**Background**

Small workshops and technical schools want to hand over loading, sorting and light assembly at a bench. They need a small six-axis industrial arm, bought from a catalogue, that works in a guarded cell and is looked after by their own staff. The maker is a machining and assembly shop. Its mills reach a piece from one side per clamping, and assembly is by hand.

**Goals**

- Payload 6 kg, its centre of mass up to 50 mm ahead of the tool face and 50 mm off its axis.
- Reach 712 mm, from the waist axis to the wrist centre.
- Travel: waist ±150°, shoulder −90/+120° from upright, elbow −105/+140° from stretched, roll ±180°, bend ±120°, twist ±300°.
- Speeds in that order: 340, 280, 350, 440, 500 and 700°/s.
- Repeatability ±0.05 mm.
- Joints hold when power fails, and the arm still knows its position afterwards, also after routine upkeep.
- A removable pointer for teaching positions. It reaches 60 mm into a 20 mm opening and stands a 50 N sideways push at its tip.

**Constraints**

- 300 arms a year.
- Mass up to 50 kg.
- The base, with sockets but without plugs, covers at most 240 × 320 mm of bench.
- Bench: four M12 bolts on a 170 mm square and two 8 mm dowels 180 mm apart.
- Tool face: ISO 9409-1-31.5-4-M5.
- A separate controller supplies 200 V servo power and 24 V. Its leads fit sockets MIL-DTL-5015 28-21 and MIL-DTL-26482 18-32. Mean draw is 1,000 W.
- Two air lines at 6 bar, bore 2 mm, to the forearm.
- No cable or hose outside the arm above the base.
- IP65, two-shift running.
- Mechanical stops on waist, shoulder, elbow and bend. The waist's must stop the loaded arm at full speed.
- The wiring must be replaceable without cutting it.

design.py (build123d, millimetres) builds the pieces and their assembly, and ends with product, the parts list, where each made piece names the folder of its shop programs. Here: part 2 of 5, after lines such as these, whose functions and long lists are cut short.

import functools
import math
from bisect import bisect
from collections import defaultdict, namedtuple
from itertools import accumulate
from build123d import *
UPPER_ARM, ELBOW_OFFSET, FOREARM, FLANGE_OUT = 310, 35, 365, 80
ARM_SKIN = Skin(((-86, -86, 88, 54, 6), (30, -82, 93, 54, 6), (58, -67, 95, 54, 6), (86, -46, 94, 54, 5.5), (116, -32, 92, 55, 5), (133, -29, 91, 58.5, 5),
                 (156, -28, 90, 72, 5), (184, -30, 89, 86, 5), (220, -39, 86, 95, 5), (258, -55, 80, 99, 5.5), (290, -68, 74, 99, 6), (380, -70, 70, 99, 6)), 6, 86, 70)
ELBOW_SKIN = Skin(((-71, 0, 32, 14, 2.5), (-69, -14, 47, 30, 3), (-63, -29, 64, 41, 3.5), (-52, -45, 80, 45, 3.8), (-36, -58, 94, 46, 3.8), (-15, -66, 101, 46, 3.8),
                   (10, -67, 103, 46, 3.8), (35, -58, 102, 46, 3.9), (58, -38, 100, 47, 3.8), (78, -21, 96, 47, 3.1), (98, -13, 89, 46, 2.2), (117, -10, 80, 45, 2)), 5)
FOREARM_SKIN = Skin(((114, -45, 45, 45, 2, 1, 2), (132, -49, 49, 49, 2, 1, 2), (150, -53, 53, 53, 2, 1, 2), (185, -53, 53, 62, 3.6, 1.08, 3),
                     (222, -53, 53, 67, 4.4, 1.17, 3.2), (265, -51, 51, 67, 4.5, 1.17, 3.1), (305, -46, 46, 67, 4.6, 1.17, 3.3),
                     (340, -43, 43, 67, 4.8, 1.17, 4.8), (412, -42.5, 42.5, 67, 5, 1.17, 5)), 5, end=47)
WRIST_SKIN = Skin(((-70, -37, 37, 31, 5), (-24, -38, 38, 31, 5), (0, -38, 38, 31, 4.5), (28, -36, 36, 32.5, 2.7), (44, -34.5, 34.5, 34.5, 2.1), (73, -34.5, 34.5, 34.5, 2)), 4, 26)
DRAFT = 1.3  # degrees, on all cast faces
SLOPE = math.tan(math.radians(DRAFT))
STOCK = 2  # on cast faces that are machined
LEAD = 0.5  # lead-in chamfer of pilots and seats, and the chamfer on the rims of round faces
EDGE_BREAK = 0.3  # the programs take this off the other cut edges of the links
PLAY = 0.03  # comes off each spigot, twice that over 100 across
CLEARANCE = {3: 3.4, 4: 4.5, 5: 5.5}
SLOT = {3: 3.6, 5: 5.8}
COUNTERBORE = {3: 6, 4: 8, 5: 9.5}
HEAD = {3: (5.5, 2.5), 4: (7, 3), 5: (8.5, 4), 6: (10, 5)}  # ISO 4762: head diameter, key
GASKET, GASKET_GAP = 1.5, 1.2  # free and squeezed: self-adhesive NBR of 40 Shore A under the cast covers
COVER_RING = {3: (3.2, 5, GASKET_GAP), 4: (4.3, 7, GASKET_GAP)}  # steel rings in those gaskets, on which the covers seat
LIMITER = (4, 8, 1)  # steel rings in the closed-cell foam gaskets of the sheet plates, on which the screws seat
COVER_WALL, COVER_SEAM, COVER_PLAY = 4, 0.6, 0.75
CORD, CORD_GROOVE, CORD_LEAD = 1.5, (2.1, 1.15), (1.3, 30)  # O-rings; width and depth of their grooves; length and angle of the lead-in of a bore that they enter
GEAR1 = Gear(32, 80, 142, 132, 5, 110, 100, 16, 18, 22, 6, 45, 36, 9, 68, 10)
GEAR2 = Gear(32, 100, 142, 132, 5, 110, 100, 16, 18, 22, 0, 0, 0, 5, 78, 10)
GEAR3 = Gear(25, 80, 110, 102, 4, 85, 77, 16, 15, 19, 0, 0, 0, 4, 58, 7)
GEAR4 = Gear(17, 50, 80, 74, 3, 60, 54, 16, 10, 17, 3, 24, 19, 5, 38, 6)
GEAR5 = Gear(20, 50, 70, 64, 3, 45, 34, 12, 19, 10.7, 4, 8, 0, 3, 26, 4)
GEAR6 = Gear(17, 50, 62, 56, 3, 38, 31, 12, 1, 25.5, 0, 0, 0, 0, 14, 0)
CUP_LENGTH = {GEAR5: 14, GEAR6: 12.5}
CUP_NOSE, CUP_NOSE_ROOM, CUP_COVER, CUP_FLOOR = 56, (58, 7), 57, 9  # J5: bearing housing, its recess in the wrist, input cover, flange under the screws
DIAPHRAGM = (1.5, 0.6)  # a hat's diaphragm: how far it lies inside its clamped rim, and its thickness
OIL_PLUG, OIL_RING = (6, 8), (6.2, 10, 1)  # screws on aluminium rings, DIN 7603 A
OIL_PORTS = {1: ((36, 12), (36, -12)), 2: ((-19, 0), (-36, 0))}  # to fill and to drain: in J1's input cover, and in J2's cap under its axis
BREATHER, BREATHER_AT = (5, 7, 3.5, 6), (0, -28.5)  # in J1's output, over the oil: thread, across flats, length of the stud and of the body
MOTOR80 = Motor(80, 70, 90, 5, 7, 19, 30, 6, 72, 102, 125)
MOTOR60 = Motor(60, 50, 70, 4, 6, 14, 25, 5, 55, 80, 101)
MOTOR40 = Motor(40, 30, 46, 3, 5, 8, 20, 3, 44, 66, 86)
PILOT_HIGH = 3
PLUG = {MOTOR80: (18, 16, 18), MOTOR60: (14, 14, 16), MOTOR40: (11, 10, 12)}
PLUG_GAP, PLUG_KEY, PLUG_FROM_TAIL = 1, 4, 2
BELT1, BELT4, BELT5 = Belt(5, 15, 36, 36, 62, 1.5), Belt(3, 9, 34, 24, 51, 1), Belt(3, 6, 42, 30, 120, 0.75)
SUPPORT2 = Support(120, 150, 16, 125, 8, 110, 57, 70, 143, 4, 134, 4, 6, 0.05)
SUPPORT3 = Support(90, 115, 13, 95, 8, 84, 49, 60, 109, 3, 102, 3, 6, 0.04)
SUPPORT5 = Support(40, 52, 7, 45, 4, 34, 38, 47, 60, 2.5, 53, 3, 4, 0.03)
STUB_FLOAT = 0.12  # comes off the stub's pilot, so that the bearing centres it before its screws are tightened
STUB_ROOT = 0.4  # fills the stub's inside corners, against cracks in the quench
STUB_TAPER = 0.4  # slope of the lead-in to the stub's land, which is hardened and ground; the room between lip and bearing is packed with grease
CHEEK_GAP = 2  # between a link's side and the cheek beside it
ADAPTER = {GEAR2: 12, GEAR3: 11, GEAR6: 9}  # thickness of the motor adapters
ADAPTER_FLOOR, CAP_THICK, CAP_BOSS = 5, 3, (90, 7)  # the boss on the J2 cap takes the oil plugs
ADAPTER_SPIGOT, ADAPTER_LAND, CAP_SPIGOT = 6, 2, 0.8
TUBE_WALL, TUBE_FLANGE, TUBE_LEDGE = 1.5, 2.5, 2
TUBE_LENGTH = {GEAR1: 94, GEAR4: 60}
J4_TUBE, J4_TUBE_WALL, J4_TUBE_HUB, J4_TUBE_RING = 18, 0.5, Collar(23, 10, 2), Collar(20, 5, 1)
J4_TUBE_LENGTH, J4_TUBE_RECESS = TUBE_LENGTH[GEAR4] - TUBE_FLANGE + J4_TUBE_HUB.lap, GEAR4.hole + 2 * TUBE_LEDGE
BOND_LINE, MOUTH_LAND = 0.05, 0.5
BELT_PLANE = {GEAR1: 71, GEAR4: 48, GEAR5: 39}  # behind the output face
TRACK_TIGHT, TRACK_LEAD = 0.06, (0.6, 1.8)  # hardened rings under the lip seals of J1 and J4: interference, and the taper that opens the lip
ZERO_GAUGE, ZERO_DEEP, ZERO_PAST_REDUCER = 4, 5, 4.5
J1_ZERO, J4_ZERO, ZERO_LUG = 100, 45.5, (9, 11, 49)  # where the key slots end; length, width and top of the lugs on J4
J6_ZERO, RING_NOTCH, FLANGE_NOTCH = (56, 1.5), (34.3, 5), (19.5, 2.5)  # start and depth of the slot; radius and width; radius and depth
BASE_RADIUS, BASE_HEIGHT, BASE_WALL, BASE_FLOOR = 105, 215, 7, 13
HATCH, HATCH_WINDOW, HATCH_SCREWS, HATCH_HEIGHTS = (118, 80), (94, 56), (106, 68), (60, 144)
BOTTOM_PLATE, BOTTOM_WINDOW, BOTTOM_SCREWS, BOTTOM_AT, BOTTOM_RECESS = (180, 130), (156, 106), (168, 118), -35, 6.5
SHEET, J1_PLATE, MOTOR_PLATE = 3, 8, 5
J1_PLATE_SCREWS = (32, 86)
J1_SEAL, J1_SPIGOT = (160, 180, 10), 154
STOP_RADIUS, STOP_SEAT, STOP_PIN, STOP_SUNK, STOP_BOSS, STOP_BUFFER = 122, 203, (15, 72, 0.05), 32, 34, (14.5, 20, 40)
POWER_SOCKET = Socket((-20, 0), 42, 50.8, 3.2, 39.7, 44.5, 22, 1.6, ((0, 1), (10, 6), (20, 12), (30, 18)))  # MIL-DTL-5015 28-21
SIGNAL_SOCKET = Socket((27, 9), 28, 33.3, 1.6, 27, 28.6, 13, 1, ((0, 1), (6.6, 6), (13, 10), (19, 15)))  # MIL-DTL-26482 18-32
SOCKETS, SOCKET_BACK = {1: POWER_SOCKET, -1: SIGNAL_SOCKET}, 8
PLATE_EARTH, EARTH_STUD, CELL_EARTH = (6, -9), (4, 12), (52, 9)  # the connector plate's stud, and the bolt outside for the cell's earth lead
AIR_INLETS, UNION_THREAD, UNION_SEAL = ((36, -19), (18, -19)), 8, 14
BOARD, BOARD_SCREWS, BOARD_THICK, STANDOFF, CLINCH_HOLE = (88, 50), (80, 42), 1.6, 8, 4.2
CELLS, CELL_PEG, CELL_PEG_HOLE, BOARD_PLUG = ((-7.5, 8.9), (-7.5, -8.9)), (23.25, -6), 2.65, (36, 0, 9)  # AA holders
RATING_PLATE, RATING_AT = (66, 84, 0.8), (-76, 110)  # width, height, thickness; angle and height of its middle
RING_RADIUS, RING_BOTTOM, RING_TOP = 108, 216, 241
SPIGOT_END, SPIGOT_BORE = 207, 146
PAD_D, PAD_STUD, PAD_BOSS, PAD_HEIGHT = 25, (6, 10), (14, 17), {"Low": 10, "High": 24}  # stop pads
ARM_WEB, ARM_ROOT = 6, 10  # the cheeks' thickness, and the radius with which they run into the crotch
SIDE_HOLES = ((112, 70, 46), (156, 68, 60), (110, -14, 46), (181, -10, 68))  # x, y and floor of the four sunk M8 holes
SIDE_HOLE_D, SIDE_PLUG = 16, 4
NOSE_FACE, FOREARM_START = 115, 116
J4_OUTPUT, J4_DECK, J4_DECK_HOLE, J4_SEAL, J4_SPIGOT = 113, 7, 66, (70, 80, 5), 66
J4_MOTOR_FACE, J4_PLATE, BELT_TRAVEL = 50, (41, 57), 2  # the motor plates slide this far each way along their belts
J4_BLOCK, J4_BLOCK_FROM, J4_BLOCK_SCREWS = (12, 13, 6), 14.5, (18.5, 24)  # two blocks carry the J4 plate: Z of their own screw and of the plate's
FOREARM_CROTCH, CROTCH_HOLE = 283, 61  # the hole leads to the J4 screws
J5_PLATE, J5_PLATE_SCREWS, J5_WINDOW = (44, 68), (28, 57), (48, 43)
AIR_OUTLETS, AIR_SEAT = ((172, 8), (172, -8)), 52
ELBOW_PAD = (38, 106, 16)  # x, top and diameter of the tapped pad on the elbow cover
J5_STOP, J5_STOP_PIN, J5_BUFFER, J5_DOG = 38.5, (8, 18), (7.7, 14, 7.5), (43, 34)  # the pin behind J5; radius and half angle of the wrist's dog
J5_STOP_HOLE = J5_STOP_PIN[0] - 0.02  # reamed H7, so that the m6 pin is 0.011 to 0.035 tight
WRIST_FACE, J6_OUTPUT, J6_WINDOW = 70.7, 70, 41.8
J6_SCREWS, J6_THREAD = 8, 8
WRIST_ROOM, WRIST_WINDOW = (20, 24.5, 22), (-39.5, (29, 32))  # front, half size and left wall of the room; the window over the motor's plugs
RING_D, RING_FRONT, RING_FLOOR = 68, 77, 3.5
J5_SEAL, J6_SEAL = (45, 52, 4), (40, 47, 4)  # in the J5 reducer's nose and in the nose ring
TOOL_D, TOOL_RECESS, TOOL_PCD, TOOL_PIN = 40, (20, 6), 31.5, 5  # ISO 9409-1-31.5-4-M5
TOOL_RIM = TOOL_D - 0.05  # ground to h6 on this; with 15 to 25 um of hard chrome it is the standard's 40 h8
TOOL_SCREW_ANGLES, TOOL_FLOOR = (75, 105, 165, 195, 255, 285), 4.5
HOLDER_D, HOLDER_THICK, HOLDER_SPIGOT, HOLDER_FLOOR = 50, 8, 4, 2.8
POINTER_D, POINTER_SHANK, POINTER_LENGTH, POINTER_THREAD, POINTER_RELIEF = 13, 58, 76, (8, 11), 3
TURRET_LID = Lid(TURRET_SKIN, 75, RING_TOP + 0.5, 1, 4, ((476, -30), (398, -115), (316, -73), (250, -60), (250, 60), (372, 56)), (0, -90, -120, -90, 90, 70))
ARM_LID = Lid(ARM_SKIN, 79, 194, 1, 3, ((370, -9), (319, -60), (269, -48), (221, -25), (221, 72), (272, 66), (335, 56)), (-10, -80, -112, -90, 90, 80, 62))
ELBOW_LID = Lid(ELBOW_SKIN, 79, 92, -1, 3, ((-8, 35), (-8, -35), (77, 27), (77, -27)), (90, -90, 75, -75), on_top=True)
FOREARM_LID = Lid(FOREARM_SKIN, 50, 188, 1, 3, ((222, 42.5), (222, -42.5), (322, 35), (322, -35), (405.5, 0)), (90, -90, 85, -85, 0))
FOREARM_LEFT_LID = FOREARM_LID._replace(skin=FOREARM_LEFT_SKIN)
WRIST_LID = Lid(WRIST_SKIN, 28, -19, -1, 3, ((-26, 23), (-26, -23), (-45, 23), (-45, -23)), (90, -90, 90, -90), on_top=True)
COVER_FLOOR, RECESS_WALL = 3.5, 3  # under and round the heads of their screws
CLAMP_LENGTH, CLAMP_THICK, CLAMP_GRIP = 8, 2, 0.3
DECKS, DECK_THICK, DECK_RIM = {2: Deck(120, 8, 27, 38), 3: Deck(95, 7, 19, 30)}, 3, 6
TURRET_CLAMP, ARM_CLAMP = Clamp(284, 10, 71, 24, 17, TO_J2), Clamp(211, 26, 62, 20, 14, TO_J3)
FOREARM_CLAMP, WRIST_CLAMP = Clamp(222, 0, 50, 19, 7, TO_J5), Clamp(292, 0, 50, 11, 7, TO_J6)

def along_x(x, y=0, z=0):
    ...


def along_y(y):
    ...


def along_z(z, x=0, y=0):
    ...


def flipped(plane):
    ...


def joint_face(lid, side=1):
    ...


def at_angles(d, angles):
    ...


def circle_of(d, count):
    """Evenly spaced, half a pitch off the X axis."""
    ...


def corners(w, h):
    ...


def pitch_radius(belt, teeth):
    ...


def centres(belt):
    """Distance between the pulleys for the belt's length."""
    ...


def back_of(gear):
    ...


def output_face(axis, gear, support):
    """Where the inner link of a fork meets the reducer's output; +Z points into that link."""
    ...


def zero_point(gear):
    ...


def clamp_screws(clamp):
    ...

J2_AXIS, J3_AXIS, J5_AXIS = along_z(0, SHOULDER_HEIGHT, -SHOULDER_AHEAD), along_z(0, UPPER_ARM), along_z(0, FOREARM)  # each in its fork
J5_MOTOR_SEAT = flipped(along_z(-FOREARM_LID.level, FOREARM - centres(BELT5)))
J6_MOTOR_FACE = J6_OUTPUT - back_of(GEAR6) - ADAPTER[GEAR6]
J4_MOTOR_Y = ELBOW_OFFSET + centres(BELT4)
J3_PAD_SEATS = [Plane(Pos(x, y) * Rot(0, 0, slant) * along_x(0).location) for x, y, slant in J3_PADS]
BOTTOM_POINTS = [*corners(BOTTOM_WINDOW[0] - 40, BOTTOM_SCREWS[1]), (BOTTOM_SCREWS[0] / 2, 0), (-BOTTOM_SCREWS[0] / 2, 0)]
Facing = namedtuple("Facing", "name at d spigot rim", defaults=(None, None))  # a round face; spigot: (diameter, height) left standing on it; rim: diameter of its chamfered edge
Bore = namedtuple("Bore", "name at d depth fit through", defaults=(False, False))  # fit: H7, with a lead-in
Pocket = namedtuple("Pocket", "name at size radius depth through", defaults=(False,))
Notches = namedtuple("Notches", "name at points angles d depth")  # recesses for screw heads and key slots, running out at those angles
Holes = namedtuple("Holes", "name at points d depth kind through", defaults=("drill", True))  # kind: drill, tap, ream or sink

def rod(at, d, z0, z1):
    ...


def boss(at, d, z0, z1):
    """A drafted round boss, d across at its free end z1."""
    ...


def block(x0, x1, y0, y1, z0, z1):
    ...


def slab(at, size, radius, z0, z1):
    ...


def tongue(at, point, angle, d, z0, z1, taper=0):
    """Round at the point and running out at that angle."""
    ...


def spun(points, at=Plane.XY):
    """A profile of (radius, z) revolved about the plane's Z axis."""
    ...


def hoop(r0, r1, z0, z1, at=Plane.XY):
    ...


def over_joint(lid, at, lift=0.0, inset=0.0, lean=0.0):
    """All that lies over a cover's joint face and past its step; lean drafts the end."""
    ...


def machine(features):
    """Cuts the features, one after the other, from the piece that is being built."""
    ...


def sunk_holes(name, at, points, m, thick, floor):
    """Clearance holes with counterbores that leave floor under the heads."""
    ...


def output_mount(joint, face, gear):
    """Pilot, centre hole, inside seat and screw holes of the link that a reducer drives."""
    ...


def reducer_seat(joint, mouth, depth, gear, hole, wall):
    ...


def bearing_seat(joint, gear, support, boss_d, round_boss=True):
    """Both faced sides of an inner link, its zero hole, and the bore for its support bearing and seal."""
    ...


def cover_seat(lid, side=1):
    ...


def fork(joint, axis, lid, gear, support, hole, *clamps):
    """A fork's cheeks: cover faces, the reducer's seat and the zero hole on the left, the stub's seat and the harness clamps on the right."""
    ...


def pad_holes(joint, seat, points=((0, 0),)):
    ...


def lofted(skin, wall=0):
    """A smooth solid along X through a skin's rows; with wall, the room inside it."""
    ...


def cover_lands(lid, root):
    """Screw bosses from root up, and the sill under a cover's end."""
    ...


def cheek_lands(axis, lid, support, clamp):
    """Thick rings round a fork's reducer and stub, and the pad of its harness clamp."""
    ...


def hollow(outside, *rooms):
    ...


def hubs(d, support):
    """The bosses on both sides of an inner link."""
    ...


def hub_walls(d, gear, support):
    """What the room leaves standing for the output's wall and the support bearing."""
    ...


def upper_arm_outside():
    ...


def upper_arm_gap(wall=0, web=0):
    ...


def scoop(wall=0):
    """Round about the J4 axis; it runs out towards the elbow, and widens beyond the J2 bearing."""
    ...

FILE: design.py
@functools.cache
def upper_arm_room():
    with BuildPart() as room:
        hollow(lofted(ARM_SKIN, ARM_SKIN.wall), upper_arm_gap(ARM_SKIN.wall, ARM_WEB), scoop(ARM_SKIN.wall), hub_walls(SUPPORT2.od + 15, GEAR2, SUPPORT2),
               cover_lands(ARM_LID, SUPPORT3.side), cheek_lands(J3_AXIS, ARM_LID, SUPPORT3, ARM_CLAMP),
               [spun([(0, -17), (7, -17), (11, -4), (11, 30), (0, 30)], along_z(floor, x, y)) for x, y, floor in SIDE_HOLES],
               [rod(seat, PAD_BOSS[0], 0, -PAD_BOSS[1] - 1) for seat in J3_PAD_SEATS])
    return room.part


def upper_arm_features():
    features = [*bearing_seat("J2", GEAR2, SUPPORT2, SUPPORT2.od + 12), *output_mount("J2", output_face(Plane.XY, GEAR2, SUPPORT2), GEAR2),
                *fork("J3", J3_AXIS, ARM_LID, GEAR3, SUPPORT3, GEAR3.out_d + 4, ARM_CLAMP)]
    for x, y, floor in SIDE_HOLES:
        features += [Holes("side hole seat", along_z(floor + 22), [(x, y)], SIDE_HOLE_D, 22, "sink", False),
                     Holes("side hole", along_z(floor), [(x, y)], 8, 9, "tap", False)]
    return features


def j3_pad_holes():
    return [pad_holes("J3", seat) for seat in J3_PAD_SEATS]


def make_upper_arm():
    with BuildPart() as arm:
        hollow(upper_arm_outside(), upper_arm_gap(), scoop(), upper_arm_room())
        machine([*upper_arm_features(), *j3_pad_holes()])
    return arm.part


def zero_lug(x, y):
    """Carries the J4 key slot, on top of the joint."""
    long, wide, top = ZERO_LUG
    with BuildPart(mode=Mode.PRIVATE) as lug:
        with BuildSketch():
            with Locations((x, y + top)):
                RectangleRounded(long + STOCK, 8, 1.5, align=(Align.CENTER, Align.MAX))
        extrude(amount=wide / 2, both=True, taper=2)
    return lug.solid()


@functools.cache
def elbow_outside():
    with BuildPart() as outside:
        add([lofted(ELBOW_SKIN), *hubs(SUPPORT3.od + 11, SUPPORT3), zero_lug(NOSE_FACE - ZERO_LUG[0] / 2, ELBOW_OFFSET)], clean=False)
    return outside.part


@functools.cache
def elbow_room():
    deck, rear = J4_OUTPUT - back_of(GEAR4) - J4_DECK, ELBOW_SKIN.rows[0][0] + 7
    ledges = [block(J4_MOTOR_FACE + MOTOR_PLATE + 1, deck + 1, ELBOW_LID.level - 8, ELBOW_LID.level + 10, way * J4_BLOCK_FROM, way * 60) for way in (1, -1)]
    with BuildPart() as room:
        hollow(lofted(ELBOW_SKIN, ELBOW_SKIN.wall), [block(deck, 150, -80, 120, -60, 60), block(-90, rear, -80, 120, -60, 60)],
               hub_walls(SUPPORT3.od + 12, GEAR3, SUPPORT3), ledges, cover_lands(ELBOW_LID, ELBOW_LID.level - 13))
    return room.part


def block_screws():
    return [(J4_MOTOR_FACE + MOTOR_PLATE + J4_BLOCK[0] / 2, way * J4_BLOCK_SCREWS[0]) for way in (1, -1)]


def elbow_features():
    nose = along_x(NOSE_FACE, ELBOW_OFFSET)
    return [*bearing_seat("J3", GEAR3, SUPPORT3, SUPPORT3.od + 11), *output_mount("J3", output_face(Plane.XY, GEAR3, SUPPORT3), GEAR3),
            Facing("nose", nose, 102), *reducer_seat("J4", nose, NOSE_FACE - J4_OUTPUT + back_of(GEAR4), GEAR4, J4_DECK_HOLE, J4_DECK),
            Notches("J4 zero slot", nose, [(J4_ZERO, 0)], [0], ZERO_GAUGE, ZERO_DEEP),
            *cover_seat(ELBOW_LID), Holes("J4 block screws", joint_face(ELBOW_LID), block_screws(), 4, 8, "tap")]


def make_elbow_housing():
    with BuildPart() as elbow:
        hollow(elbow_outside(), elbow_room())
        machine(elbow_features())
    return elbow.part


@functools.cache
def forearm_outside():
    with BuildPart() as outside:
        add([lofted(FOREARM_SKIN), rod(along_x(0), J4_SPIGOT + 2 * STOCK, J4_OUTPUT - GEAR4.rim - STOCK, FOREARM_START),
             zero_lug(FOREARM_START + ZERO_LUG[0] / 2, 0)], clean=False)
        with BuildSketch():  # pad of the air outlets
            x = AIR_OUTLETS[0][0]
            Polygon((x - 15, 40), (x + 15, 40), (x + 8, AIR_SEAT + STOCK), (x - 8, AIR_SEAT + STOCK), align=None)
        extrude(amount=16, both=True, taper=2, clean=False)
    return outside.part


def forearm_gap(wall=0, web=0):
    half = SUPPORT5.side + CHEEK_GAP + web
    return slab(Plane((FOREARM_CROTCH - wall + 100, 0, 0), x_dir=(1, 0, 0), z_dir=(0, 1, 0)), (200, 2 * half), 2 + wall / 2, -100, 100)


def crotch_hole():
    return rod(along_x(FOREARM_CROTCH), CROTCH_HOLE, -12, 5)


@functools.cache
def forearm_room():
    level = FOREARM_LID.level
    web = block(J5_MOTOR_SEAT.origin.X - 32, FOREARM_CROTCH + 5, -70, 70, -level - STOCK - 1, 7 - level)
    bar = block(FOREARM_CLAMP.x - 4.5, FOREARM_CLAMP.x + 4.5, -70, 70, level - 11, level + STOCK + 1)  # under the harness clamp
    stop_boss = rod(along_z(0, FOREARM - J5_STOP), 2 * J5_STOP_PIN[0], SUPPORT5.side, level + STOCK + 1)
    with BuildPart() as room:
        hollow(lofted(FOREARM_SKIN, FOREARM_SKIN.wall), block(100, J4_OUTPUT + GEAR4.wall + STOCK, -70, 70, -70, 70), forearm_gap(FOREARM_SKIN.wall, 5),
               [web, bar, stop_boss, slab(Plane(along_y(0).location * Pos(AIR_OUTLETS[0][0], 0)), (20, 34), 6, AIR_SEAT - 10, 70)],
               cover_lands(FOREARM_LID, SUPPORT5.side), cheek_lands(J5_AXIS, FOREARM_LID, SUPPORT5, WRIST_CLAMP))
    return room.part


def forearm_features():
    air = along_y(AIR_SEAT)
    return [Facing("rear face", flipped(along_x(FOREARM_START)), 102, (J4_SPIGOT, FOREARM_START - J4_OUTPUT + GEAR4.rim)),
            Notches("J4 zero slot", flipped(along_x(FOREARM_START)), [(J4_ZERO, 0)], [0], ZERO_GAUGE, ZERO_DEEP),
            *output_mount("J4", along_x(J4_OUTPUT), GEAR4),
            *fork("J5", J5_AXIS, FOREARM_LID, GEAR5, SUPPORT5, CUP_NOSE + 0.6, FOREARM_CLAMP, WRIST_CLAMP),
            Holes("J5 stop pin", J5_AXIS.offset(FOREARM_LID.level), [(-J5_STOP, 0)], J5_STOP_HOLE, FOREARM_LID.level - SUPPORT5.side - CHEEK_GAP, "ream"),
            Pocket("J5 motor window", J5_MOTOR_SEAT, J5_WINDOW, 7, 7, through=True),
            Holes("J5 plate screws", J5_MOTOR_SEAT, corners(*J5_PLATE_SCREWS), 3, 7, "tap"),
            Holes("air outlet seats", air.offset(STOCK + 1), AIR_OUTLETS, 13, STOCK + 1, "sink", False),
            Holes("air outlets", air, AIR_OUTLETS, UNION_THREAD, 10, "tap")]


def make_forearm():
    with BuildPart() as forearm:
        hollow(forearm_outside(), forearm_gap(), forearm_room(), crotch_hole())
        machine(forearm_features())
    return forearm.part


@functools.cache
def wrist_outside():
    (reach, half), root, top = J5_DOG, SUPPORT5.side / 3, SUPPORT5.side + STOCK
    with BuildPart() as outside:
        add([lofted(WRIST_SKIN), boss(Plane.XY, SUPPORT5.od + 8, root, top), boss(Plane.XY, CUP_NOSE_ROOM[0] + 8, -root, -top)], clean=False)
        with BuildSketch(flipped(along_z(-2 * root, zero_point(GEAR5)[0] + 7))):  # lug for the J5 zero hole
            SlotCenterToCenter(14, 14)
        extrude(amount=top - 2 * root, taper=DRAFT, clean=False)
        with BuildSketch(along_z(2 * root)):  # dog of the J5 stop
            Polygon((0, 0), *at_angles(2 * reach, (-half, -half / 3, half / 3, half)), align=None)
        extrude(amount=top - 2 * root, taper=DRAFT, clean=False)
    return outside.part


@functools.cache
def wrist_room():
    with BuildPart() as room:
        front, half, left = WRIST_ROOM
        add(block(J6_MOTOR_FACE - MOTOR40.length - 7, front, -half, half, -left, half))
        fillet(room.edges(), 7)
        add([rod(Plane(joint_face(WRIST_LID).location * Pos(p)), 9, -11.5, 0) for p in WRIST_LID.screws], mode=Mode.SUBTRACT)
    return room.part


def wrist_features():
    nose, seat, (x, size) = along_x(WRIST_FACE), along_x(J6_MOTOR_FACE), WRIST_WINDOW
    return [*bearing_seat("J5", GEAR5, SUPPORT5, 2 * J5_DOG[0] + 8, round_boss=False), Bore("room for the J5 reducer", flipped(along_z(-SUPPORT5.side)), *CUP_NOSE_ROOM),
            *output_mount("J5", output_face(Plane.XY, GEAR5, SUPPORT5), GEAR5),
            Facing("nose", nose, 76, rim=2 * WRIST_SKIN.rows[-1][3]), Bore("J6 reducer seat", nose, GEAR6.od, WRIST_FACE - J6_MOTOR_FACE, fit=True),
            Pocket("J6 motor window", seat, (J6_WINDOW, J6_WINDOW), 7, 18, through=True),
            Notches("J6 zero slot", flipped(along_z(-WRIST_SKIN.rows[-1][3])), [(J6_ZERO[0], 0)], [0], ZERO_GAUGE, J6_ZERO[1]),
            *cover_seat(WRIST_LID), Pocket("plug window", Plane(joint_face(WRIST_LID).location * Pos(x, 0)), size, 7, 6, through=True)]


def j6_screw_holes():
    return Holes("J6 reducer screws", along_x(J6_MOTOR_FACE), circle_of(GEAR6.pcd, J6_SCREWS), GEAR6.m, J6_THREAD, "tap", False)


def make_wrist_housing():
    with BuildPart() as wrist:
        hollow(wrist_outside(), wrist_room())
        machine([*wrist_features(), j6_screw_holes()])
    return wrist.part


# ---------------------------------------------------------------- Covers, cut from the links' skins, and their gaskets
def cover_outside(lid, stock=0):
    """stock: as cast, under the joint face."""
    with BuildPart(mode=Mode.PRIVATE) as dome:
        add(lofted(lid.skin))
        add(over_joint(lid, joint_face(lid), GASKET_GAP - stock, COVER_SEAM - SLOPE * stock, SLOPE), mode=Mode.INTERSECT, clean=False)
        if lid is ELBOW_LID:
            x, top, d = ELBOW_PAD
            add(boss(Plane(along_y(0).location * Pos(x, 0)), d, top - 6, top), clean=False)
    return dome.part


def cover_room(lid, stock=0):
    at = joint_face(lid)
    with BuildPart(mode=Mode.PRIVATE) as room:
        add(lofted(lid.skin, COVER_WALL))
        add(over_joint(lid, at, GASKET_GAP - stock - 1, COVER_SEAM + COVER_WALL - SLOPE * stock, SLOPE), mode=Mode.INTERSECT, clean=False)
        wide = COUNTERBORE[lid.m] + 2 * RECESS_WALL
        add([tongue(at, point, angle, wide, -5, 60, -DRAFT) for point, angle in zip(lid.screws, lid.notches)], mode=Mode.SUBTRACT, clean=False)
    return room.part


@functools.cache
def cover_shell(lid):
    with BuildPart(mode=Mode.PRIVATE) as shell:
        hollow(cover_outside(lid), cover_room(lid))
    return shell.part


# The covers that lie over a reducer are bored clear of it: its axis, and how far it stands out with its cap and screws
OVER_REDUCER = {(TURRET_LID, -1): (J2_AXIS, GEAR2, SUPPORT2.seat + GEAR2.flange + CAP_THICK + GEAR2.m),
                (ARM_LID, -1): (J3_AXIS, GEAR3, SUPPORT3.seat + GEAR3.flange + CAP_THICK), (FOREARM_LEFT_LID, -1): (J5_AXIS, GEAR5, SUPPORT5.seat + CUP_FLOOR + GEAR5.m)}


def cover_features(lid, side=1):
    points, seat = [(x, side * y) for x, y in lid.screws], joint_face(lid, side).offset(GASKET_GAP + COVER_FLOOR)
    high = max(row[2 if lid.on_top else 3] for row in lid.skin.rows) - lid.level - COVER_FLOOR
    features = [Notches("screw recesses", seat.offset(high), points, [side * a for a in lid.notches], COUNTERBORE[lid.m], high),
                Holes("screw holes", seat, points, CLEARANCE[lid.m], COVER_FLOOR)]
    if lid is ELBOW_LID:
        features.append(Holes("pad", along_y(ELBOW_PAD[1]), [(ELBOW_PAD[0], 0)], 4, 9, "tap"))
    if (lid, side) in OVER_REDUCER:
        (axis, gear, top), rim = OVER_REDUCER[lid, side], lid.level + GASKET_GAP
        mouth = (flipped(axis) if side > 0 else axis).offset(-rim)
        features.append(Bore("room for the reducer", mouth, gear.od + 2 * COVER_PLAY, top + COVER_PLAY - rim))
    return features


@functools.cache
def cover(lid, side=1):
    with BuildPart() as shell:
        add(cover_shell(lid))
        if side < 0:
            mirror(about=Plane.XY, mode=Mode.REPLACE)
        machine(cover_features(lid, side))
    return shell.part


def make_turret_cover_right():
    return cover(TURRET_LID)


def make_turret_cover_left():
    return cover(TURRET_LID, -1)


def make_upper_arm_cover_right():
    return cover(ARM_LID)


def make_upper_arm_cover_left():
    return cover(ARM_LID, -1)


def make_elbow_cover():
    return cover(ELBOW_LID)


def make_forearm_cover():
    return cover(FOREARM_LID)


def make_forearm_belt_cover():
    return cover(FOREARM_LEFT_LID, -1)


def make_wrist_cover():
    return cover(WRIST_LID)

def cover_gasket(lid, axis=None, gear=None):
    """The cover's rim, laid on z = 0, and cut clear of the reducer on that axis."""
    at = joint_face(lid).offset(GASKET_GAP)
    rim = cover_shell(lid).faces().filter_by(at).sort_by(SortBy.AREA)[-1]

    def laid_flat(edge):
        count = 4 + int(edge.length / 3)
        ends = [Vector(edge.vertices().sort_by_distance(edge @ t)[0]) for t in (0, 1)]
        points = [(p.X, p.Y) for p in map(at.to_local_coords, [ends[0], *(edge @ (k / count) for k in range(1, count)), ends[1]])]
        if edge.geom_type == GeomType.CIRCLE:
            return Edge.make_three_point_arc(points[0], points[count // 2], points[-1])
        return Edge.make_line(points[0], points[-1]) if edge.geom_type == GeomType.LINE else Edge.make_spline(points)

    outer, inner = (Wire([laid_flat(edge) for edge in wire.edges()]) for wire in (rim.outer_wire(), *rim.inner_wires()))
    with BuildPart() as gasket:
        extrude(Face(outer, [inner]), GASKET, dir=(0, 0, 1))
        with Locations(*lid.screws):
            Hole(COVER_RING[lid.m][1] / 2)
        if gear:
            with Locations(axis):
                Hole(gear.od / 2 + COVER_PLAY)
    return gasket.part


def make_turret_gasket():
    return cover_gasket(TURRET_LID)


def make_upper_arm_gasket():
    return cover_gasket(ARM_LID, J3_AXIS, GEAR3)


def make_elbow_gasket():
    return cover_gasket(ELBOW_LID)


def make_forearm_gasket():
    return cover_gasket(FOREARM_LID)


def make_forearm_belt_gasket():
    return cover_gasket(FOREARM_LEFT_LID, J5_AXIS, GEAR5)


def make_wrist_gasket():
    return cover_gasket(WRIST_LID)


# ---------------------------------------------------------------- Turned pieces: a profile of (radius, z), clockwise, and its holes
def broken(points, size=LEAD):
    """The profile with a chamfer on each outside corner that has room for one."""
    out = []
    for k, (r, z) in enumerate(points):
        p = Vector(r, z)
        a, b = Vector(*points[k - 1]) - p, Vector(*points[(k + 1) % len(points)]) - p
        if r > 0 and a.cross(b).Z > 0 and abs(a.dot(b)) < 1e-9 and min(a.length, b.length) > 2.5 * size:
            out += [(q.X, q.Y) for q in (p + a.normalized() * size, p + b.normalized() * size)]
        else:
            out.append((r, z))
    return out


def turned(profile, features=()):
    with BuildPart() as piece:
        with BuildSketch(Plane.XZ):
            Polygon(*profile[::-1], align=None)
        revolve(axis=Axis.Z)
        machine(features)
    return piece.part


def spigot(d):
    return (d - PLAY * (2 if d > 100 else 1)) / 2


def spline_radius(gear):
    """A reducer's size is its pitch diameter in tenths of an inch."""
    return int(gear.size * 2.54) / 2


def cord_groove(r, z):
    """An O-ring's groove in a spigot, from z down."""
    wide, deep = CORD_GROOVE
    return [(r, z + 0.3), (r - 0.3, z), (r - deep, z), (r - deep, z - wide), (r, z - wide)]


def pilot_step(motor, top):
    """The mouth of a motor's pilot bore, with the step for the O-ring under its flange."""
    (wide, deep), r = CORD_GROOVE, motor.pilot / 2
    return [(r, top - deep), (r + wide, top - deep), (r + wide, top)]


def stub_levels(s):
    """Radii of the lip seal's land and the bearing's seat, the shoulder between them, and the end."""
    return (s.land - STUB_FLOAT) / 2, (s.bore - PLAY) / 2, s.side - s.seal - s.seat + 0.5, s.side - s.seal - s.width - s.seat


def stub_profile(s, stock=0):
    """A taper opens the lip. stock: as turned, on the faces that are ground."""
    (land, seat, shoulder, end), taper = stub_levels(s), s.seal / 5
    ground = [(land + STUB_ROOT, 0), (land, -STUB_ROOT), (land, shoulder + taper), (land - STUB_TAPER * taper, shoulder),
              (seat + STUB_ROOT, shoulder), (seat, shoulder - STUB_ROOT)]
    return broken([(s.tube / 2, s.flange_t), (s.flange_d / 2, s.flange_t), (s.flange_d / 2, LEAD), (s.flange_d / 2 - LEAD - stock, -stock),
                   *[(r + stock, z - stock) for r, z in ground], (seat + stock, end + LEAD + stock), (seat - LEAD, end), (s.tube / 2, end)])


def stub_features(s):
    return [Holes("screw holes", along_z(s.flange_t), circle_of(s.pcd, s.count), CLEARANCE[s.m], s.flange_t)]


def make_j2_stub():
    return turned(stub_profile(SUPPORT2), stub_features(SUPPORT2))


def make_j3_stub():
    return turned(stub_profile(SUPPORT3), stub_features(SUPPORT3))


def make_j5_stub():
    return turned(stub_profile(SUPPORT5), stub_features(SUPPORT5))


def adapter_profile(gear, motor):
    r, rim, top = spigot(gear.hole), gear.out_d / 2 + 2, ADAPTER[gear]
    return broken([*pilot_step(motor, top), (rim, top), (rim, 0), (r, 0), *cord_groove(r, -ADAPTER_LAND), (r, -ADAPTER_SPIGOT), (motor.pilot / 2, -ADAPTER_SPIGOT)])


def adapter_features(gear, motor):
    top = along_z(ADAPTER[gear])
    return [*sunk_holes("output screw", top, circle_of(gear.out_pcd, gear.out_n), gear.m, ADAPTER[gear], ADAPTER_FLOOR),
            Holes("motor screws", top, circle_of(motor.pcd, 4), motor.m, ADAPTER[gear], "tap")]


def make_j2_motor_adapter():
    return turned(adapter_profile(GEAR2, MOTOR80), adapter_features(GEAR2, MOTOR80))


def make_j3_motor_adapter():
    return turned(adapter_profile(GEAR3, MOTOR60), adapter_features(GEAR3, MOTOR60))


def j6_adapter_profile():
    return broken([*pilot_step(MOTOR40, ADAPTER[GEAR6]), (spigot(GEAR6.od), ADAPTER[GEAR6]), (spigot(GEAR6.od), 0), (MOTOR40.pilot / 2, 0)])


def j6_adapter_features():
    top = along_z(ADAPTER[GEAR6])
    return [Holes("reducer screws", top, circle_of(GEAR6.pcd, J6_SCREWS), CLEARANCE[GEAR6.m], ADAPTER[GEAR6]),
            Holes("motor screws", top, circle_of(MOTOR40.pcd, 4), MOTOR40.m, 6, "tap", False)]


def make_j6_motor_adapter():
    return turned(j6_adapter_profile(), j6_adapter_features())


def cap_profile(gear):
    """Seats on the flexspline's clamped rim, and stands clear of its diaphragm."""
    r, (d, top) = gear.out_d / 2, CAP_BOSS
    middle = [(0, top), (d / 2, top), (d / 2, CAP_THICK)] if gear is GEAR2 else [(0, CAP_THICK)]
    return broken([*middle, (gear.od / 2, CAP_THICK), (gear.od / 2, 0), (r, 0), (r, -CAP_SPIGOT), (0, -CAP_SPIGOT)])


def cap_features(gear):
    ports = Holes("oil plugs", along_z(CAP_BOSS[1]), OIL_PORTS[2], OIL_PLUG[0], CAP_BOSS[1] + CAP_SPIGOT, "tap")
    return [*[ports] * (gear is GEAR2), Holes("screw holes", along_z(CAP_THICK), circle_of(gear.pcd, 12), CLEARANCE[gear.m], CAP_THICK)]


def make_j2_reducer_cap():
    return turned(cap_profile(GEAR2), cap_features(GEAR2))


def make_j3_reducer_cap():
    return turned(cap_profile(GEAR3), cap_features(GEAR3))


def tube_profile(gear):
    """Lines the spinning input shaft; its flange is caught between the output and the link."""
    r, rim, end = gear.bore / 2 - 1, gear.hole / 2 + TUBE_LEDGE - 0.1, -TUBE_LENGTH[gear]
    return broken([(r - TUBE_WALL, -0.1), (rim, -0.1), (rim, -TUBE_FLANGE), (r, -TUBE_FLANGE), (r, end), (r - TUBE_WALL, end)], 0.4)


def breather_hole():
    return Holes("room for the breather", Plane.XY, [BREATHER_AT], BREATHER[1] + 2, TUBE_FLANGE)


def make_j1_cable_tube():
    return turned(tube_profile(GEAR1), [breather_hole()])


def make_j4_cable_tube():
    with BuildPart() as tube:
        with BuildSketch():
            Circle(J4_TUBE / 2)
            Circle(J4_TUBE / 2 - J4_TUBE_WALL, mode=Mode.SUBTRACT)
        extrude(amount=J4_TUBE_LENGTH)
    return tube.part


def collar_profile(collar):
    """The tube enters at z = 0 and stops on a shoulder. The hub has the flange that is caught between the output and the forearm."""
    bore, seat, r, top = J4_TUBE / 2 - J4_TUBE_WALL, J4_TUBE / 2 + BOND_LINE, collar.d / 2, collar.lap + MOUTH_LAND + collar.mouth
    rim, thick = spigot(J4_TUBE_RECESS), TUBE_FLANGE - 0.1
    foot = [(r, thick), (rim, thick), (rim, 0)] if collar is J4_TUBE_HUB else [(r, 0)]
    mouth = [(bore, top - collar.mouth), (bore + collar.mouth, top), (r - EDGE_BREAK, top), (r, top - EDGE_BREAK)]
    return broken([*mouth, *foot, (seat, 0), (seat, collar.lap), (bore, collar.lap)], EDGE_BREAK)


def tube_collar(collar):
    throat, lip, *rest = collar_profile(collar)
    with BuildPart() as piece:
        with BuildSketch(Plane.XZ):
            with BuildLine():
                RadiusArc(throat, lip, collar.mouth)
                Polyline(lip, *rest, throat)
            make_face()
        revolve(axis=Axis.Z)
    return piece.part


def make_j4_tube_flange():
    return tube_collar(J4_TUBE_HUB)


def make_j4_tube_ring():
    return tube_collar(J4_TUBE_RING)


def track_profile(seal, bore, length):
    """The taper at z = 0 goes into the seal first."""
    r, (drop, long) = (bore - TRACK_TIGHT) / 2, TRACK_LEAD
    return broken([(r, length), (seal[0] / 2, length), (seal[0] / 2, long), (seal[0] / 2 - drop, 0), (r, 0)], 0.4)


J1_TRACK, J4_TRACK = (J1_SEAL, J1_SPIGOT, RING_BOTTOM - SPIGOT_END), (J4_SEAL, J4_SPIGOT, FOREARM_START - J4_OUTPUT + GEAR4.rim)


def make_j1_seal_track():
    return turned(track_profile(*J1_TRACK))


def make_j4_seal_track():
    return turned(track_profile(*J4_TRACK))


def pin_profile(d, length, tight):
    """A press fit in its reamed hole."""
    return broken([(0, length), ((d + tight) / 2, length), ((d + tight) / 2, 0), (0, 0)])


def make_j1_stop_pin():
    return turned(pin_profile(*STOP_PIN))


RING_BACK = J6_OUTPUT - GEAR6.proud


def nose_ring_profile():
    """The lip seal goes in from behind, up to a rim of 1 mm."""
    front, step, bore, seal = RING_FRONT - RING_BACK, WRIST_FACE + 0.3 - RING_BACK, TOOL_D / 2 + 0.3, J6_SEAL[1] / 2
    return broken([(bore, front), (RING_D / 2, front), (RING_D / 2, step), (spigot(GEAR6.od), step), (spigot(GEAR6.od), 0), (seal, 0), (seal, front - 1), (bore, front - 1)])


def nose_ring_features():
    thick = RING_FRONT - RING_BACK
    return [*sunk_holes("screw", along_z(thick), circle_of(GEAR6.pcd, J6_SCREWS), GEAR6.m, thick, RING_FLOOR),
            Notches("way for the zero key", along_z(thick), [(0, -RING_NOTCH[0])], [-90], RING_NOTCH[1], RING_FRONT - WRIST_FACE)]


def make_nose_ring():
    return turned(nose_ring_profile(), nose_ring_features())


TOOL_THICK = FLANGE_OUT - J6_OUTPUT


def tool_flange_profile(stock=0):
    (d, deep), rim = TOOL_RECESS, TOOL_RIM / 2 + stock
    return broken([(0, -deep), (d / 2, -deep), (d / 2, 0), (rim, 0), (rim, -TOOL_THICK), (spigot(GEAR6.hole), -TOOL_THICK),
                   (spigot(GEAR6.hole), -TOOL_THICK - 2), (0, -TOOL_THICK - 2)], 0.3)


def tool_flange_features():
    return [Holes("tool screws", Plane.XY, circle_of(TOOL_PCD, 4), 5, TOOL_THICK, "tap"),
            Holes("tool pin", Plane.XY, [(TOOL_PCD / 2, 0)], TOOL_PIN, TOOL_THICK, "ream"),
            *sunk_holes("output screw", Plane.XY, at_angles(GEAR6.out_pcd, TOOL_SCREW_ANGLES), GEAR6.m, TOOL_THICK, TOOL_FLOOR),
            Notches("J6 zero notch", Plane.XY, [(0, -FLANGE_NOTCH[0])], [-90], ZERO_GAUGE, FLANGE_NOTCH[1])]


def make_tool_flange():
    return turned(tool_flange_profile(), tool_flange_features())


def holder_profile():
    r = spigot(TOOL_RECESS[0])
    return broken([(0, HOLDER_THICK), (HOLDER_D / 2, HOLDER_THICK), (HOLDER_D / 2, 0), (r, 0), (r, -HOLDER_SPIGOT), (0, -HOLDER_SPIGOT)])


def holder_features():
    top = along_z(HOLDER_THICK)
    return [*sunk_holes("screw", top, circle_of(TOOL_PCD, 4), 5, HOLDER_THICK, HOLDER_FLOOR),
            Holes("pin hole", top, [(TOOL_PCD / 2, 0)], TOOL_PIN + 0.2, HOLDER_THICK),
            Holes("pointer thread", top, [(0, 0)], POINTER_THREAD[0], HOLDER_THICK + HOLDER_SPIGOT, "tap")]


def make_pointer_holder():
    return turned(holder_profile(), holder_features())


def pointer_profile():
    (m, long), r = POINTER_THREAD, POINTER_D / 2
    return [(0, POINTER_LENGTH), (0.5, POINTER_LENGTH), (r, POINTER_SHANK), (r, 0), (m / 2 - 1, 0), (m / 2 - 1, -POINTER_RELIEF),
            (m / 2, -POINTER_RELIEF), (m / 2, 1 - long), (m / 2 - 1, -long), (0, -long)]


def make_pointer():
    return turned(pointer_profile())


# ---------------------------------------------------------------- Sheet pieces
def plate(size, radius, thick, holes=(), slots=(), window=None, centre=(0, 0)):
    """holes: (points, diameter); slots: (points, length, width); window: (size, corner radius)."""
    with BuildPart() as piece:
        with BuildSketch():
            with Locations(centre):
                RectangleRounded(*size, radius)
            if window:
                RectangleRounded(*window[0], window[1], mode=Mode.SUBTRACT)
            for points, d in holes:
                with Locations(*points):
                    Circle(d / 2, mode=Mode.SUBTRACT)
            for points, long, wide in slots:
                with Locations(*points):
                    SlotOverall(long, wide, mode=Mode.SUBTRACT)
        extrude(amount=thick)
    return piece.part


def socket_screws(s):
    return [(s.at[0] + u, s.at[1] + v) for u, v in corners(s.screws, s.screws)]


SOCKET_POINTS = socket_screws(POWER_SOCKET) + socket_screws(SIGNAL_SOCKET)


def make_connector_plate():
    return plate(HATCH, 6, SHEET, [(corners(*HATCH_SCREWS), CLEARANCE[4]), *[([s.at], s.hole) for s in SOCKETS.values()], (SOCKET_POINTS, CLINCH_HOLE),
                                   (AIR_INLETS, UNION_THREAD + 0.4), ([PLATE_EARTH], EARTH_STUD[0])])


def make_battery_hatch():
    return plate(HATCH, 6, SHEET, [(corners(*HATCH_SCREWS), CLEARANCE[4]), (corners(*BOARD_SCREWS), CLINCH_HOLE)])


def make_hatch_gasket():
    return plate(HATCH, 6, GASKET, [(corners(*HATCH_SCREWS), LIMITER[1])], window=(HATCH_WINDOW, 7))


def make_bottom_plate():
    return plate(BOTTOM_PLATE, 20, SHEET, [(BOTTOM_POINTS, CLEARANCE[4])])


def make_bottom_gasket():
    return plate(BOTTOM_PLATE, 20, GASKET, [(BOTTOM_POINTS, LIMITER[1])], window=(BOTTOM_WINDOW, 9))


def belt_slots(points, m):
    return points, SLOT[m] + 2 * BELT_TRAVEL, SLOT[m]


def j1_motor_screws():
    return [(x - centres(BELT1), y) for x, y in circle_of(MOTOR80.pcd, 4)]


def make_j1_motor_plate():
    """Open to the front round the cable tube, so that the motor comes out with the harness in place."""
    holes, fork_gap = [([(-centres(BELT1), 0)], MOTOR80.pilot + 0.2), (j1_motor_screws(), MOTOR80.m)], GEAR1.bore + 6
    return plate((136, 102), 8, J1_PLATE, holes, [belt_slots(corners(*J1_PLATE_SCREWS), 5), ([(fork_gap / 2, 0)], 2 * fork_gap, fork_gap)], centre=(-40, 0))


def small_motor_plate(size, slots):
    return plate(size, 4, MOTOR_PLATE, [([(0, 0)], MOTOR40.pilot + 0.2), (circle_of(MOTOR40.pcd, 4), MOTOR40.m)], [belt_slots(slots, 3)])


def make_j5_motor_plate():
    return small_motor_plate(J5_PLATE, corners(*J5_PLATE_SCREWS))


BLOCK_LEVEL = ELBOW_LID.level + J4_BLOCK[2] / 2
BRACKET_SCREWS = [(BLOCK_LEVEL - J4_MOTOR_Y, way * J4_BLOCK_SCREWS[1]) for way in (1, -1)]


def make_j4_motor_bracket():
    return small_motor_plate(J4_PLATE, BRACKET_SCREWS)


def block_features():
    (long, _, high), (own, bracket) = J4_BLOCK, J4_BLOCK_SCREWS
    return [Holes("own screw", along_z(high / 2), [(long / 2, own)], CLEARANCE[4], high), Holes("bracket screw", flipped(along_x(0)), [(bracket, 0)], 3, long, "tap")]


def make_j4_bracket_block():
    with BuildPart() as piece:
        with Locations((0, J4_BLOCK_FROM)):
            Box(*J4_BLOCK, align=(Align.MIN, Align.MIN, Align.CENTER))
        machine(block_features())
    return piece.part


GEARS = {1: GEAR1, 2: GEAR2, 3: GEAR3, 4: GEAR4, 5: GEAR5, 6: GEAR6}
SUPPORTS = {2: SUPPORT2, 3: SUPPORT3, 5: SUPPORT5}
MOTORS = {1: MOTOR80, 2: MOTOR80, 3: MOTOR60, 4: MOTOR40, 5: MOTOR40, 6: MOTOR40}


def deck_posts(j):
    """They stand in the motor's two front flutes, in place of screws."""
    return at_angles(MOTORS[j].pcd, (45, -45))


def deck_clamp(j):
    gear = GEARS[j]
    seat = gear.rim - SUPPORTS[j].side + gear.wall + ADAPTER[gear] + MOTORS[j].flange + DECKS[j].post + DECK_THICK
    return {2: TURRET_CLAMP, 3: ARM_CLAMP}[j]._replace(x=DECKS[j].clamp, y=0, seat=seat)


def cable_deck(j):
    """A bridge from post to post."""
    (x, y), opening, back = deck_posts(j)[0], DECKS[j].opening, DECKS[j].clamp - CLAMP_LENGTH / 2 - 1
    front = round(x) + DECK_RIM
    return plate((front - back, 2 * (round(y) + DECK_RIM)), 4, DECK_THICK, [(deck_posts(j), CLEARANCE[MOTORS[j].m]), (clamp_screws(deck_clamp(j)), 3)],
                 [([(DECKS[j].clamp + DECK_RIM + opening, 0)], 2 * opening, opening)], centre=((front + back) / 2, 0))


def make_j2_cable_deck():
    return cable_deck(2)


def make_j3_cable_deck():
    return cable_deck(3)


def make_rating_plate():
    wide, high, thick = RATING_PLATE
    with BuildPart() as label:
        with BuildSketch(Plane.XZ):
            with Locations((BASE_RADIUS + thick / 2, 0)):
                Rectangle(thick, high)
        revolve(axis=Axis.Z, revolution_arc=math.degrees(wide / (BASE_RADIUS + thick / 2)))
    return label.part


def make_battery_board():
    pegs = [(x + way * CELL_PEG[0], y + way * CELL_PEG[1]) for x, y in CELLS for way in (1, -1)]
    return plate(BOARD, 3, BOARD_THICK, [(corners(*BOARD_SCREWS), 3.2), (pegs, CELL_PEG_HOLE)])


# ---------------------------------------------------------------- Bought: strain wave reducers, output face on z = 0
BRIM = 2.5  # the flexspline's flange


def seal_radius(gear):
    """The output's O-ring lies inside its screws, and at J5, where it keeps water out, outside them."""
    return gear.out_pcd / 2 + (3.25 if gear is GEAR5 else -gear.m / 2 - 2.25)


def back_seal_radius(gear):
    return gear.pcd / 2 - gear.m / 2 - (2.25 if gear is GEAR6 else 3.25)


def face_groove(r, z, way):
    return hoop(r - CORD_GROOVE[0] / 2, r + CORD_GROOVE[0] / 2, z, z + way * CORD_GROOVE[1])


def tooth_zone(gear):
    front = -7 if gear.bore else -2
    return front, front - round(spline_radius(gear) / 3)


def raceway(r, z, size):
    """The vee in which the crossed rollers run, from front to back."""
    return [(r, z + size), (r + size, z), (r, z - size)]


def hat_race(gear, play):
    return raceway(gear.out_d / 2 + play, -gear.proud - (gear.flange - BRIM) / 2, gear.flange / 5)


def output_threads(gear):
    return Holes("output", Plane.XY, circle_of(gear.out_pcd, gear.out_n), gear.m, 2 * gear.m + 1, "sink", False)


def j1_oil_ports():
    return Holes("oil ports", flipped(along_z(-back_of(GEAR1))), OIL_PORTS[1], OIL_PLUG[0], GEAR1.cover, "tap")


def j1_breather_port():
    return Holes("breather", along_z(-TUBE_FLANGE), [BREATHER_AT], BREATHER[0], BREATHER[2], "tap")


def keyway(motor, z0, z1):
    return block(0, motor.shaft / 2 + 0.45 * motor.key, -motor.key / 2, motor.key / 2, z0, z1)


def make_hat_housing(gear):
    """Outer bearing ring with the hat-shaped flexspline, whose diaphragm is free on both sides; a hollow unit has its input cover."""
    p, r, back, front = spline_radius(gear), gear.out_d / 2 + 0.2, -gear.proud - gear.flange, tooth_zone(gear)[0]
    s, low, under, over = gear.shaft / 2 + 0.1, -back_of(gear), back + DIAPHRAGM[0], back + sum(DIAPHRAGM)
    input_cover = [(s, low), (s, back + 5), (s + 6, back + 5), (s + 6, back)] if gear.cover else []
    with BuildPart() as housing:
        add(spun([(spigot(gear.od), -gear.proud), (spigot(gear.od), low), *input_cover, (r, back), (r, under), (p - 1, under), (p - 1, front), (p, front), (p, over),
                  (r, over), *hat_race(gear, 0.2)[::-1], (r, -gear.proud)]))
        machine([Holes("screws", along_z(-gear.proud), circle_of(gear.pcd, 12), CLEARANCE[gear.m], gear.flange + gear.cover)])
        if gear is GEAR1:
            machine([j1_oil_ports()])
        if not gear.cover:
            add(face_groove(back_seal_radius(gear), back, 1), mode=Mode.SUBTRACT)
    return housing.part


def make_hat_output(gear):
    """Circular spline with the inner bearing ring."""
    p, r, end, (front, rear) = spline_radius(gear) + 0.1, spigot(gear.out_d), BRIM + 0.5 - gear.proud - gear.flange, tooth_zone(gear)
    s, recess = gear.shaft / 2 + 0.1, gear.hole / 2 + TUBE_LEDGE
    centre = [(p, front + 1), (s, front + 1), (s, -TUBE_FLANGE), (recess, -TUBE_FLANGE), (recess, 0)] if gear.bore else [(p, 0)]
    with BuildPart() as output:
        add(spun([(r, 0), *hat_race(gear, r - gear.out_d / 2), (r, end), (p + 2, end), (p + 2, rear), (p, rear), *centre]))
        add(hoop(seal_radius(gear) - CORD_GROOVE[0] / 2, seal_radius(gear) + CORD_GROOVE[0] / 2, -CORD_GROOVE[1], 0), mode=Mode.SUBTRACT)
        machine([output_threads(gear), *[j1_breather_port()] * (gear is GEAR1)])
    return output.part


def make_hollow_wave_generator(gear, belt):
    cam, s, b, (front, rear), end = spline_radius(gear) - 1.1, gear.shaft / 2, gear.bore / 2, tooth_zone(gear), -BELT_PLANE[gear] - pulley_width(belt) / 2
    return turned([(b, -3), (s, -3), (s, front - 1), (cam, front - 1), (cam, rear + 1), (s, rear + 1), (s, end), (b, end)])


def make_keyed_wave_generator(gear, motor):
    cam, hub, (front, rear), seat = spline_radius(gear) - 1.1, motor.shaft - 2, tooth_zone(gear), gear.wall + ADAPTER[gear] - motor.shaft_out
    with BuildPart() as generator:
        add(spun([(motor.shaft / 2, gear.wall), (hub, gear.wall), (hub, front - 1), (cam, front - 1), (cam, rear + 1), (CLEARANCE[5] / 2, rear + 1),
                  (CLEARANCE[5] / 2, seat), (motor.shaft / 2, seat)]))
        add(keyway(motor, seat + 0.5, gear.wall), mode=Mode.SUBTRACT)
    return generator.part


def cup_levels(gear):
    """Front of the housing, middle of the rollers, floor of the cup and its open end."""
    end = 1 - gear.proud - gear.flange
    floor = end + CUP_LENGTH[gear]
    return -min(gear.proud, gear.rim + 1), floor + 3.5, floor, end


def make_cup_housing(gear):
    """Circular spline with the outer bearing ring; J5's has the seat of a lip seal in front and the input cover behind."""
    p, r, (nose, race, floor, end), back = spline_radius(gear) + 0.1, gear.out_d / 2 + 0.2, cup_levels(gear), -gear.proud - gear.flange
    rim, s, low, seal, seal_floor = spigot(gear.od), gear.shaft / 2 + 0.1, -back_of(gear), J5_SEAL[1] / 2, nose - J5_SEAL[2]
    front = [(r, seal_floor), (seal, seal_floor), (seal, nose), (CUP_NOSE / 2, nose), (CUP_NOSE / 2, -gear.proud)] if gear is GEAR5 else [(r, nose)]
    input_cover = [(CUP_COVER / 2, back), (CUP_COVER / 2, low), (s, low), (s, back + 0.5), (p, back + 0.5)] if gear.cover else [(p, back)]
    with BuildPart() as housing:
        add(spun([*front, (rim, -gear.proud), (rim, back), *input_cover, (p, end + 5), (p + 0.5, end + 5), (p + 0.5, floor + 0.5), (r, floor + 0.5),
                  *raceway(r, race, 2.5)[::-1]]))
        if gear is GEAR5:
            machine(sunk_holes("screw", flipped(along_z(back)), circle_of(gear.pcd, 12), gear.m, gear.flange, CUP_FLOOR))
        else:
            machine([Holes("screws", along_z(nose), circle_of(gear.pcd, J6_SCREWS), CLEARANCE[gear.m], gear.flange)])
            add(face_groove(back_seal_radius(gear), back, 1), mode=Mode.SUBTRACT)
    return housing.part


def make_cup_output(gear):
    """Cup-shaped flexspline with the inner bearing ring."""
    p, r, (_, race, floor, end), bore = spline_radius(gear), spigot(gear.out_d), cup_levels(gear), GEAR6.hole / 2 * (gear is GEAR6)
    with BuildPart() as output:
        add(spun([(bore, 0), (r, 0), *raceway(r, race, 2.5), (r, floor), (p, floor), (p, end), (p - 0.8, end), (p - 0.8, floor - 0.8), (bore, floor - 0.8)]))
        add(face_groove(seal_radius(gear), 0, -1), mode=Mode.SUBTRACT)
        machine([output_threads(gear)])
    return output.part


J6_SHAFT_END = J6_MOTOR_FACE + MOTOR40.shaft_out - J6_OUTPUT


def make_cup_wave_generator(gear):
    cam, end = spline_radius(gear) - 0.9, cup_levels(gear)[3]
    with BuildPart() as generator:
        if gear.shaft:
            tip = -BELT_PLANE[gear] - pulley_width(BELT5) / 2
            add(spun([(0, end + 4.5), (cam, end + 4.5), (cam, end), (gear.shaft / 2, end), (gear.shaft / 2, tip), (0, tip)]))
            add(block(0, gear.shaft / 2 + 0.4 * MOTOR40.key, -MOTOR40.key / 2, MOTOR40.key / 2, tip + 0.5, -back_of(gear) - 1))
        else:
            add(spun([(1.7, J6_SHAFT_END + 2.5), (6.5, J6_SHAFT_END + 2.5), (6.5, end + 4.5), (cam, end + 4.5), (cam, end), (MOTOR40.shaft / 2, end),
                      (MOTOR40.shaft / 2, J6_SHAFT_END), (1.7, J6_SHAFT_END)]))
            add(keyway(MOTOR40, end, J6_SHAFT_END - 0.5), mode=Mode.SUBTRACT)
    return generator.part


# ---------------------------------------------------------------- Bought: servo motors, mounting face on z = 0, shaft up
def shaft_thread(motor):
    m = 3 if motor is MOTOR40 else 5
    return Holes("end screw", along_z(motor.shaft_out), [(0, 0)], m, 2.6 * m, "sink", False)


@functools.cache
def make_motor_housing(motor):
    with BuildPart() as housing:
        with BuildSketch():
            Rectangle(motor.frame, motor.frame)
            Circle(0.655 * motor.frame, mode=Mode.INTERSECT)
        extrude(amount=-motor.stator)
        with BuildSketch(along_z(-motor.flange)):  # flutes for the screws' heads
            with PolarLocations(motor.pcd / 2 + 5, 4, 45):
                SlotCenterToCenter(10, HEAD[motor.m][0] + 1.4)
        extrude(amount=-motor.stator, mode=Mode.SUBTRACT)
        add(rod(Plane.XY, motor.pilot - PLAY, 0, PILOT_HIGH))
        add(rod(Plane.XY, 0.9 * motor.frame, -motor.flange, 4 - motor.stator), mode=Mode.SUBTRACT)
        Hole(motor.shaft / 2 + 0.05)
        with Locations(*circle_of(motor.pcd, 4)):
            Hole(CLEARANCE[motor.m] / 2)
    return housing.part


@functools.cache
def make_motor_stator(motor):
    inner, outer, top, low = 0.28 * motor.frame + 0.5, 0.45 * motor.frame, -motor.flange - 1, 5 - motor.stator
    return turned([(inner, top), (outer, top), (outer, low), (inner, low)])


@functools.cache
def make_motor_rotor(motor):
    """Shaft with its key, the magnets, the brake disc and the encoder disc."""
    with BuildPart() as rotor:
        add(rod(Plane.XY, motor.shaft, motor.shaft_out, -motor.brake - 4))
        add(rod(Plane.XY, 0.56 * motor.frame, -motor.flange - 2, 6 - motor.stator))
        add(rod(Plane.XY, 0.75 * motor.frame, -motor.stator - 3, -motor.stator - 6))
        add(rod(Plane.XY, 0.32 * motor.frame, -motor.brake - 4, -motor.brake - 6))
        add(block(0, motor.shaft / 2 + 0.4 * motor.key, -motor.key / 2, motor.key / 2, motor.shaft_out / 3, motor.shaft_out - 1))
        machine([shaft_thread(motor)])
    return rotor.part


@functools.cache
def make_motor_brake(motor):
    r, room, bore, top = 0.475 * motor.frame, 0.4 * motor.frame, motor.shaft / 2 + 0.5, -motor.stator
    return turned([(room, top), (r, top), (r, -motor.brake), (bore, -motor.brake), (bore, top - 6.3), (room, top - 6.3)])


@functools.cache
def make_motor_encoder(motor):
    with BuildPart() as encoder:
        add(rod(Plane.XY, 0.9 * motor.frame, -motor.brake, -motor.length))
        chamfer(encoder.edges().sort_by(Axis.Z)[0], motor.frame / 20)
        add(rod(Plane.XY, 0.36 * motor.frame, -motor.brake, -motor.brake - 7), mode=Mode.SUBTRACT)
        add(block(0.225 * motor.frame, motor.frame, -motor.frame, motor.frame, -motor.brake - 2, -motor.length), mode=Mode.SUBTRACT)  # flat for the sockets
    return encoder.part


def plug_seat(motor, side):
    return Pos(0.225 * motor.frame, side * (PLUG[motor][1] + PLUG_GAP) / 2, PLUG_FROM_TAIL - motor.length)


@functools.cache
def make_motor_plug(motor):
    with BuildPart() as plug:
        Box(*PLUG[motor], align=(Align.MIN, Align.CENTER, Align.MIN))
        chamfer(plug.edges().filter_by(Axis.Y).group_by(Axis.Z)[-1].sort_by(Axis.X)[-1], PLUG_KEY)
    return plug.part


# ---------------------------------------------------------------- Bought: belts and pulleys, belt centred on z = 0
def pulley_width(belt):
    return belt.width + belt.pitch // 2 + 2 * belt.flange


def belt_run(belt):
    """Pitch radii, the slant of the straight runs, and their length."""
    r1, r2 = pitch_radius(belt, belt.driven), pitch_radius(belt, belt.driver)
    slant = math.asin((r1 - r2) / centres(belt))
    return r1, r2, slant, centres(belt) * math.cos(slant)


def on_belt(belt, s, h):
    """The point that lies s along the loop, clockwise from the top of the reducer's pulley, and h outside the pitch line."""
    r1, r2, a, run = belt_run(belt)
    wrap = r2 * (math.pi - 2 * a)
    if s < run:
        return (r1 + h) * math.sin(a) + s * math.cos(a), (r1 + h) * math.cos(a) - s * math.sin(a)
    if s < run + wrap:
        t = math.pi / 2 - a - (s - run) / r2
        return centres(belt) + (r2 + h) * math.cos(t), (r2 + h) * math.sin(t)
    if (s := s - run - wrap) < run:
        return centres(belt) + (r2 + h) * math.sin(a) - s * math.cos(a), -(r2 + h) * math.cos(a) - s * math.sin(a)
    t = a - math.pi / 2 - (s - run) / r1
    return (r1 + h) * math.cos(t), (r1 + h) * math.sin(t)


def pulley_places(belt):
    """The reducer's and the motor's pulley, turned so that they mesh with the belt."""
    r1, r2, a, run = belt_run(belt)
    return (Rot(0, 0, 90 + math.degrees(belt.pitch / 2 / r1 - a)), Pos(centres(belt), 0) * Rot(0, 0, 90 + math.degrees((run - belt.pitch / 2) / r2 - a)))
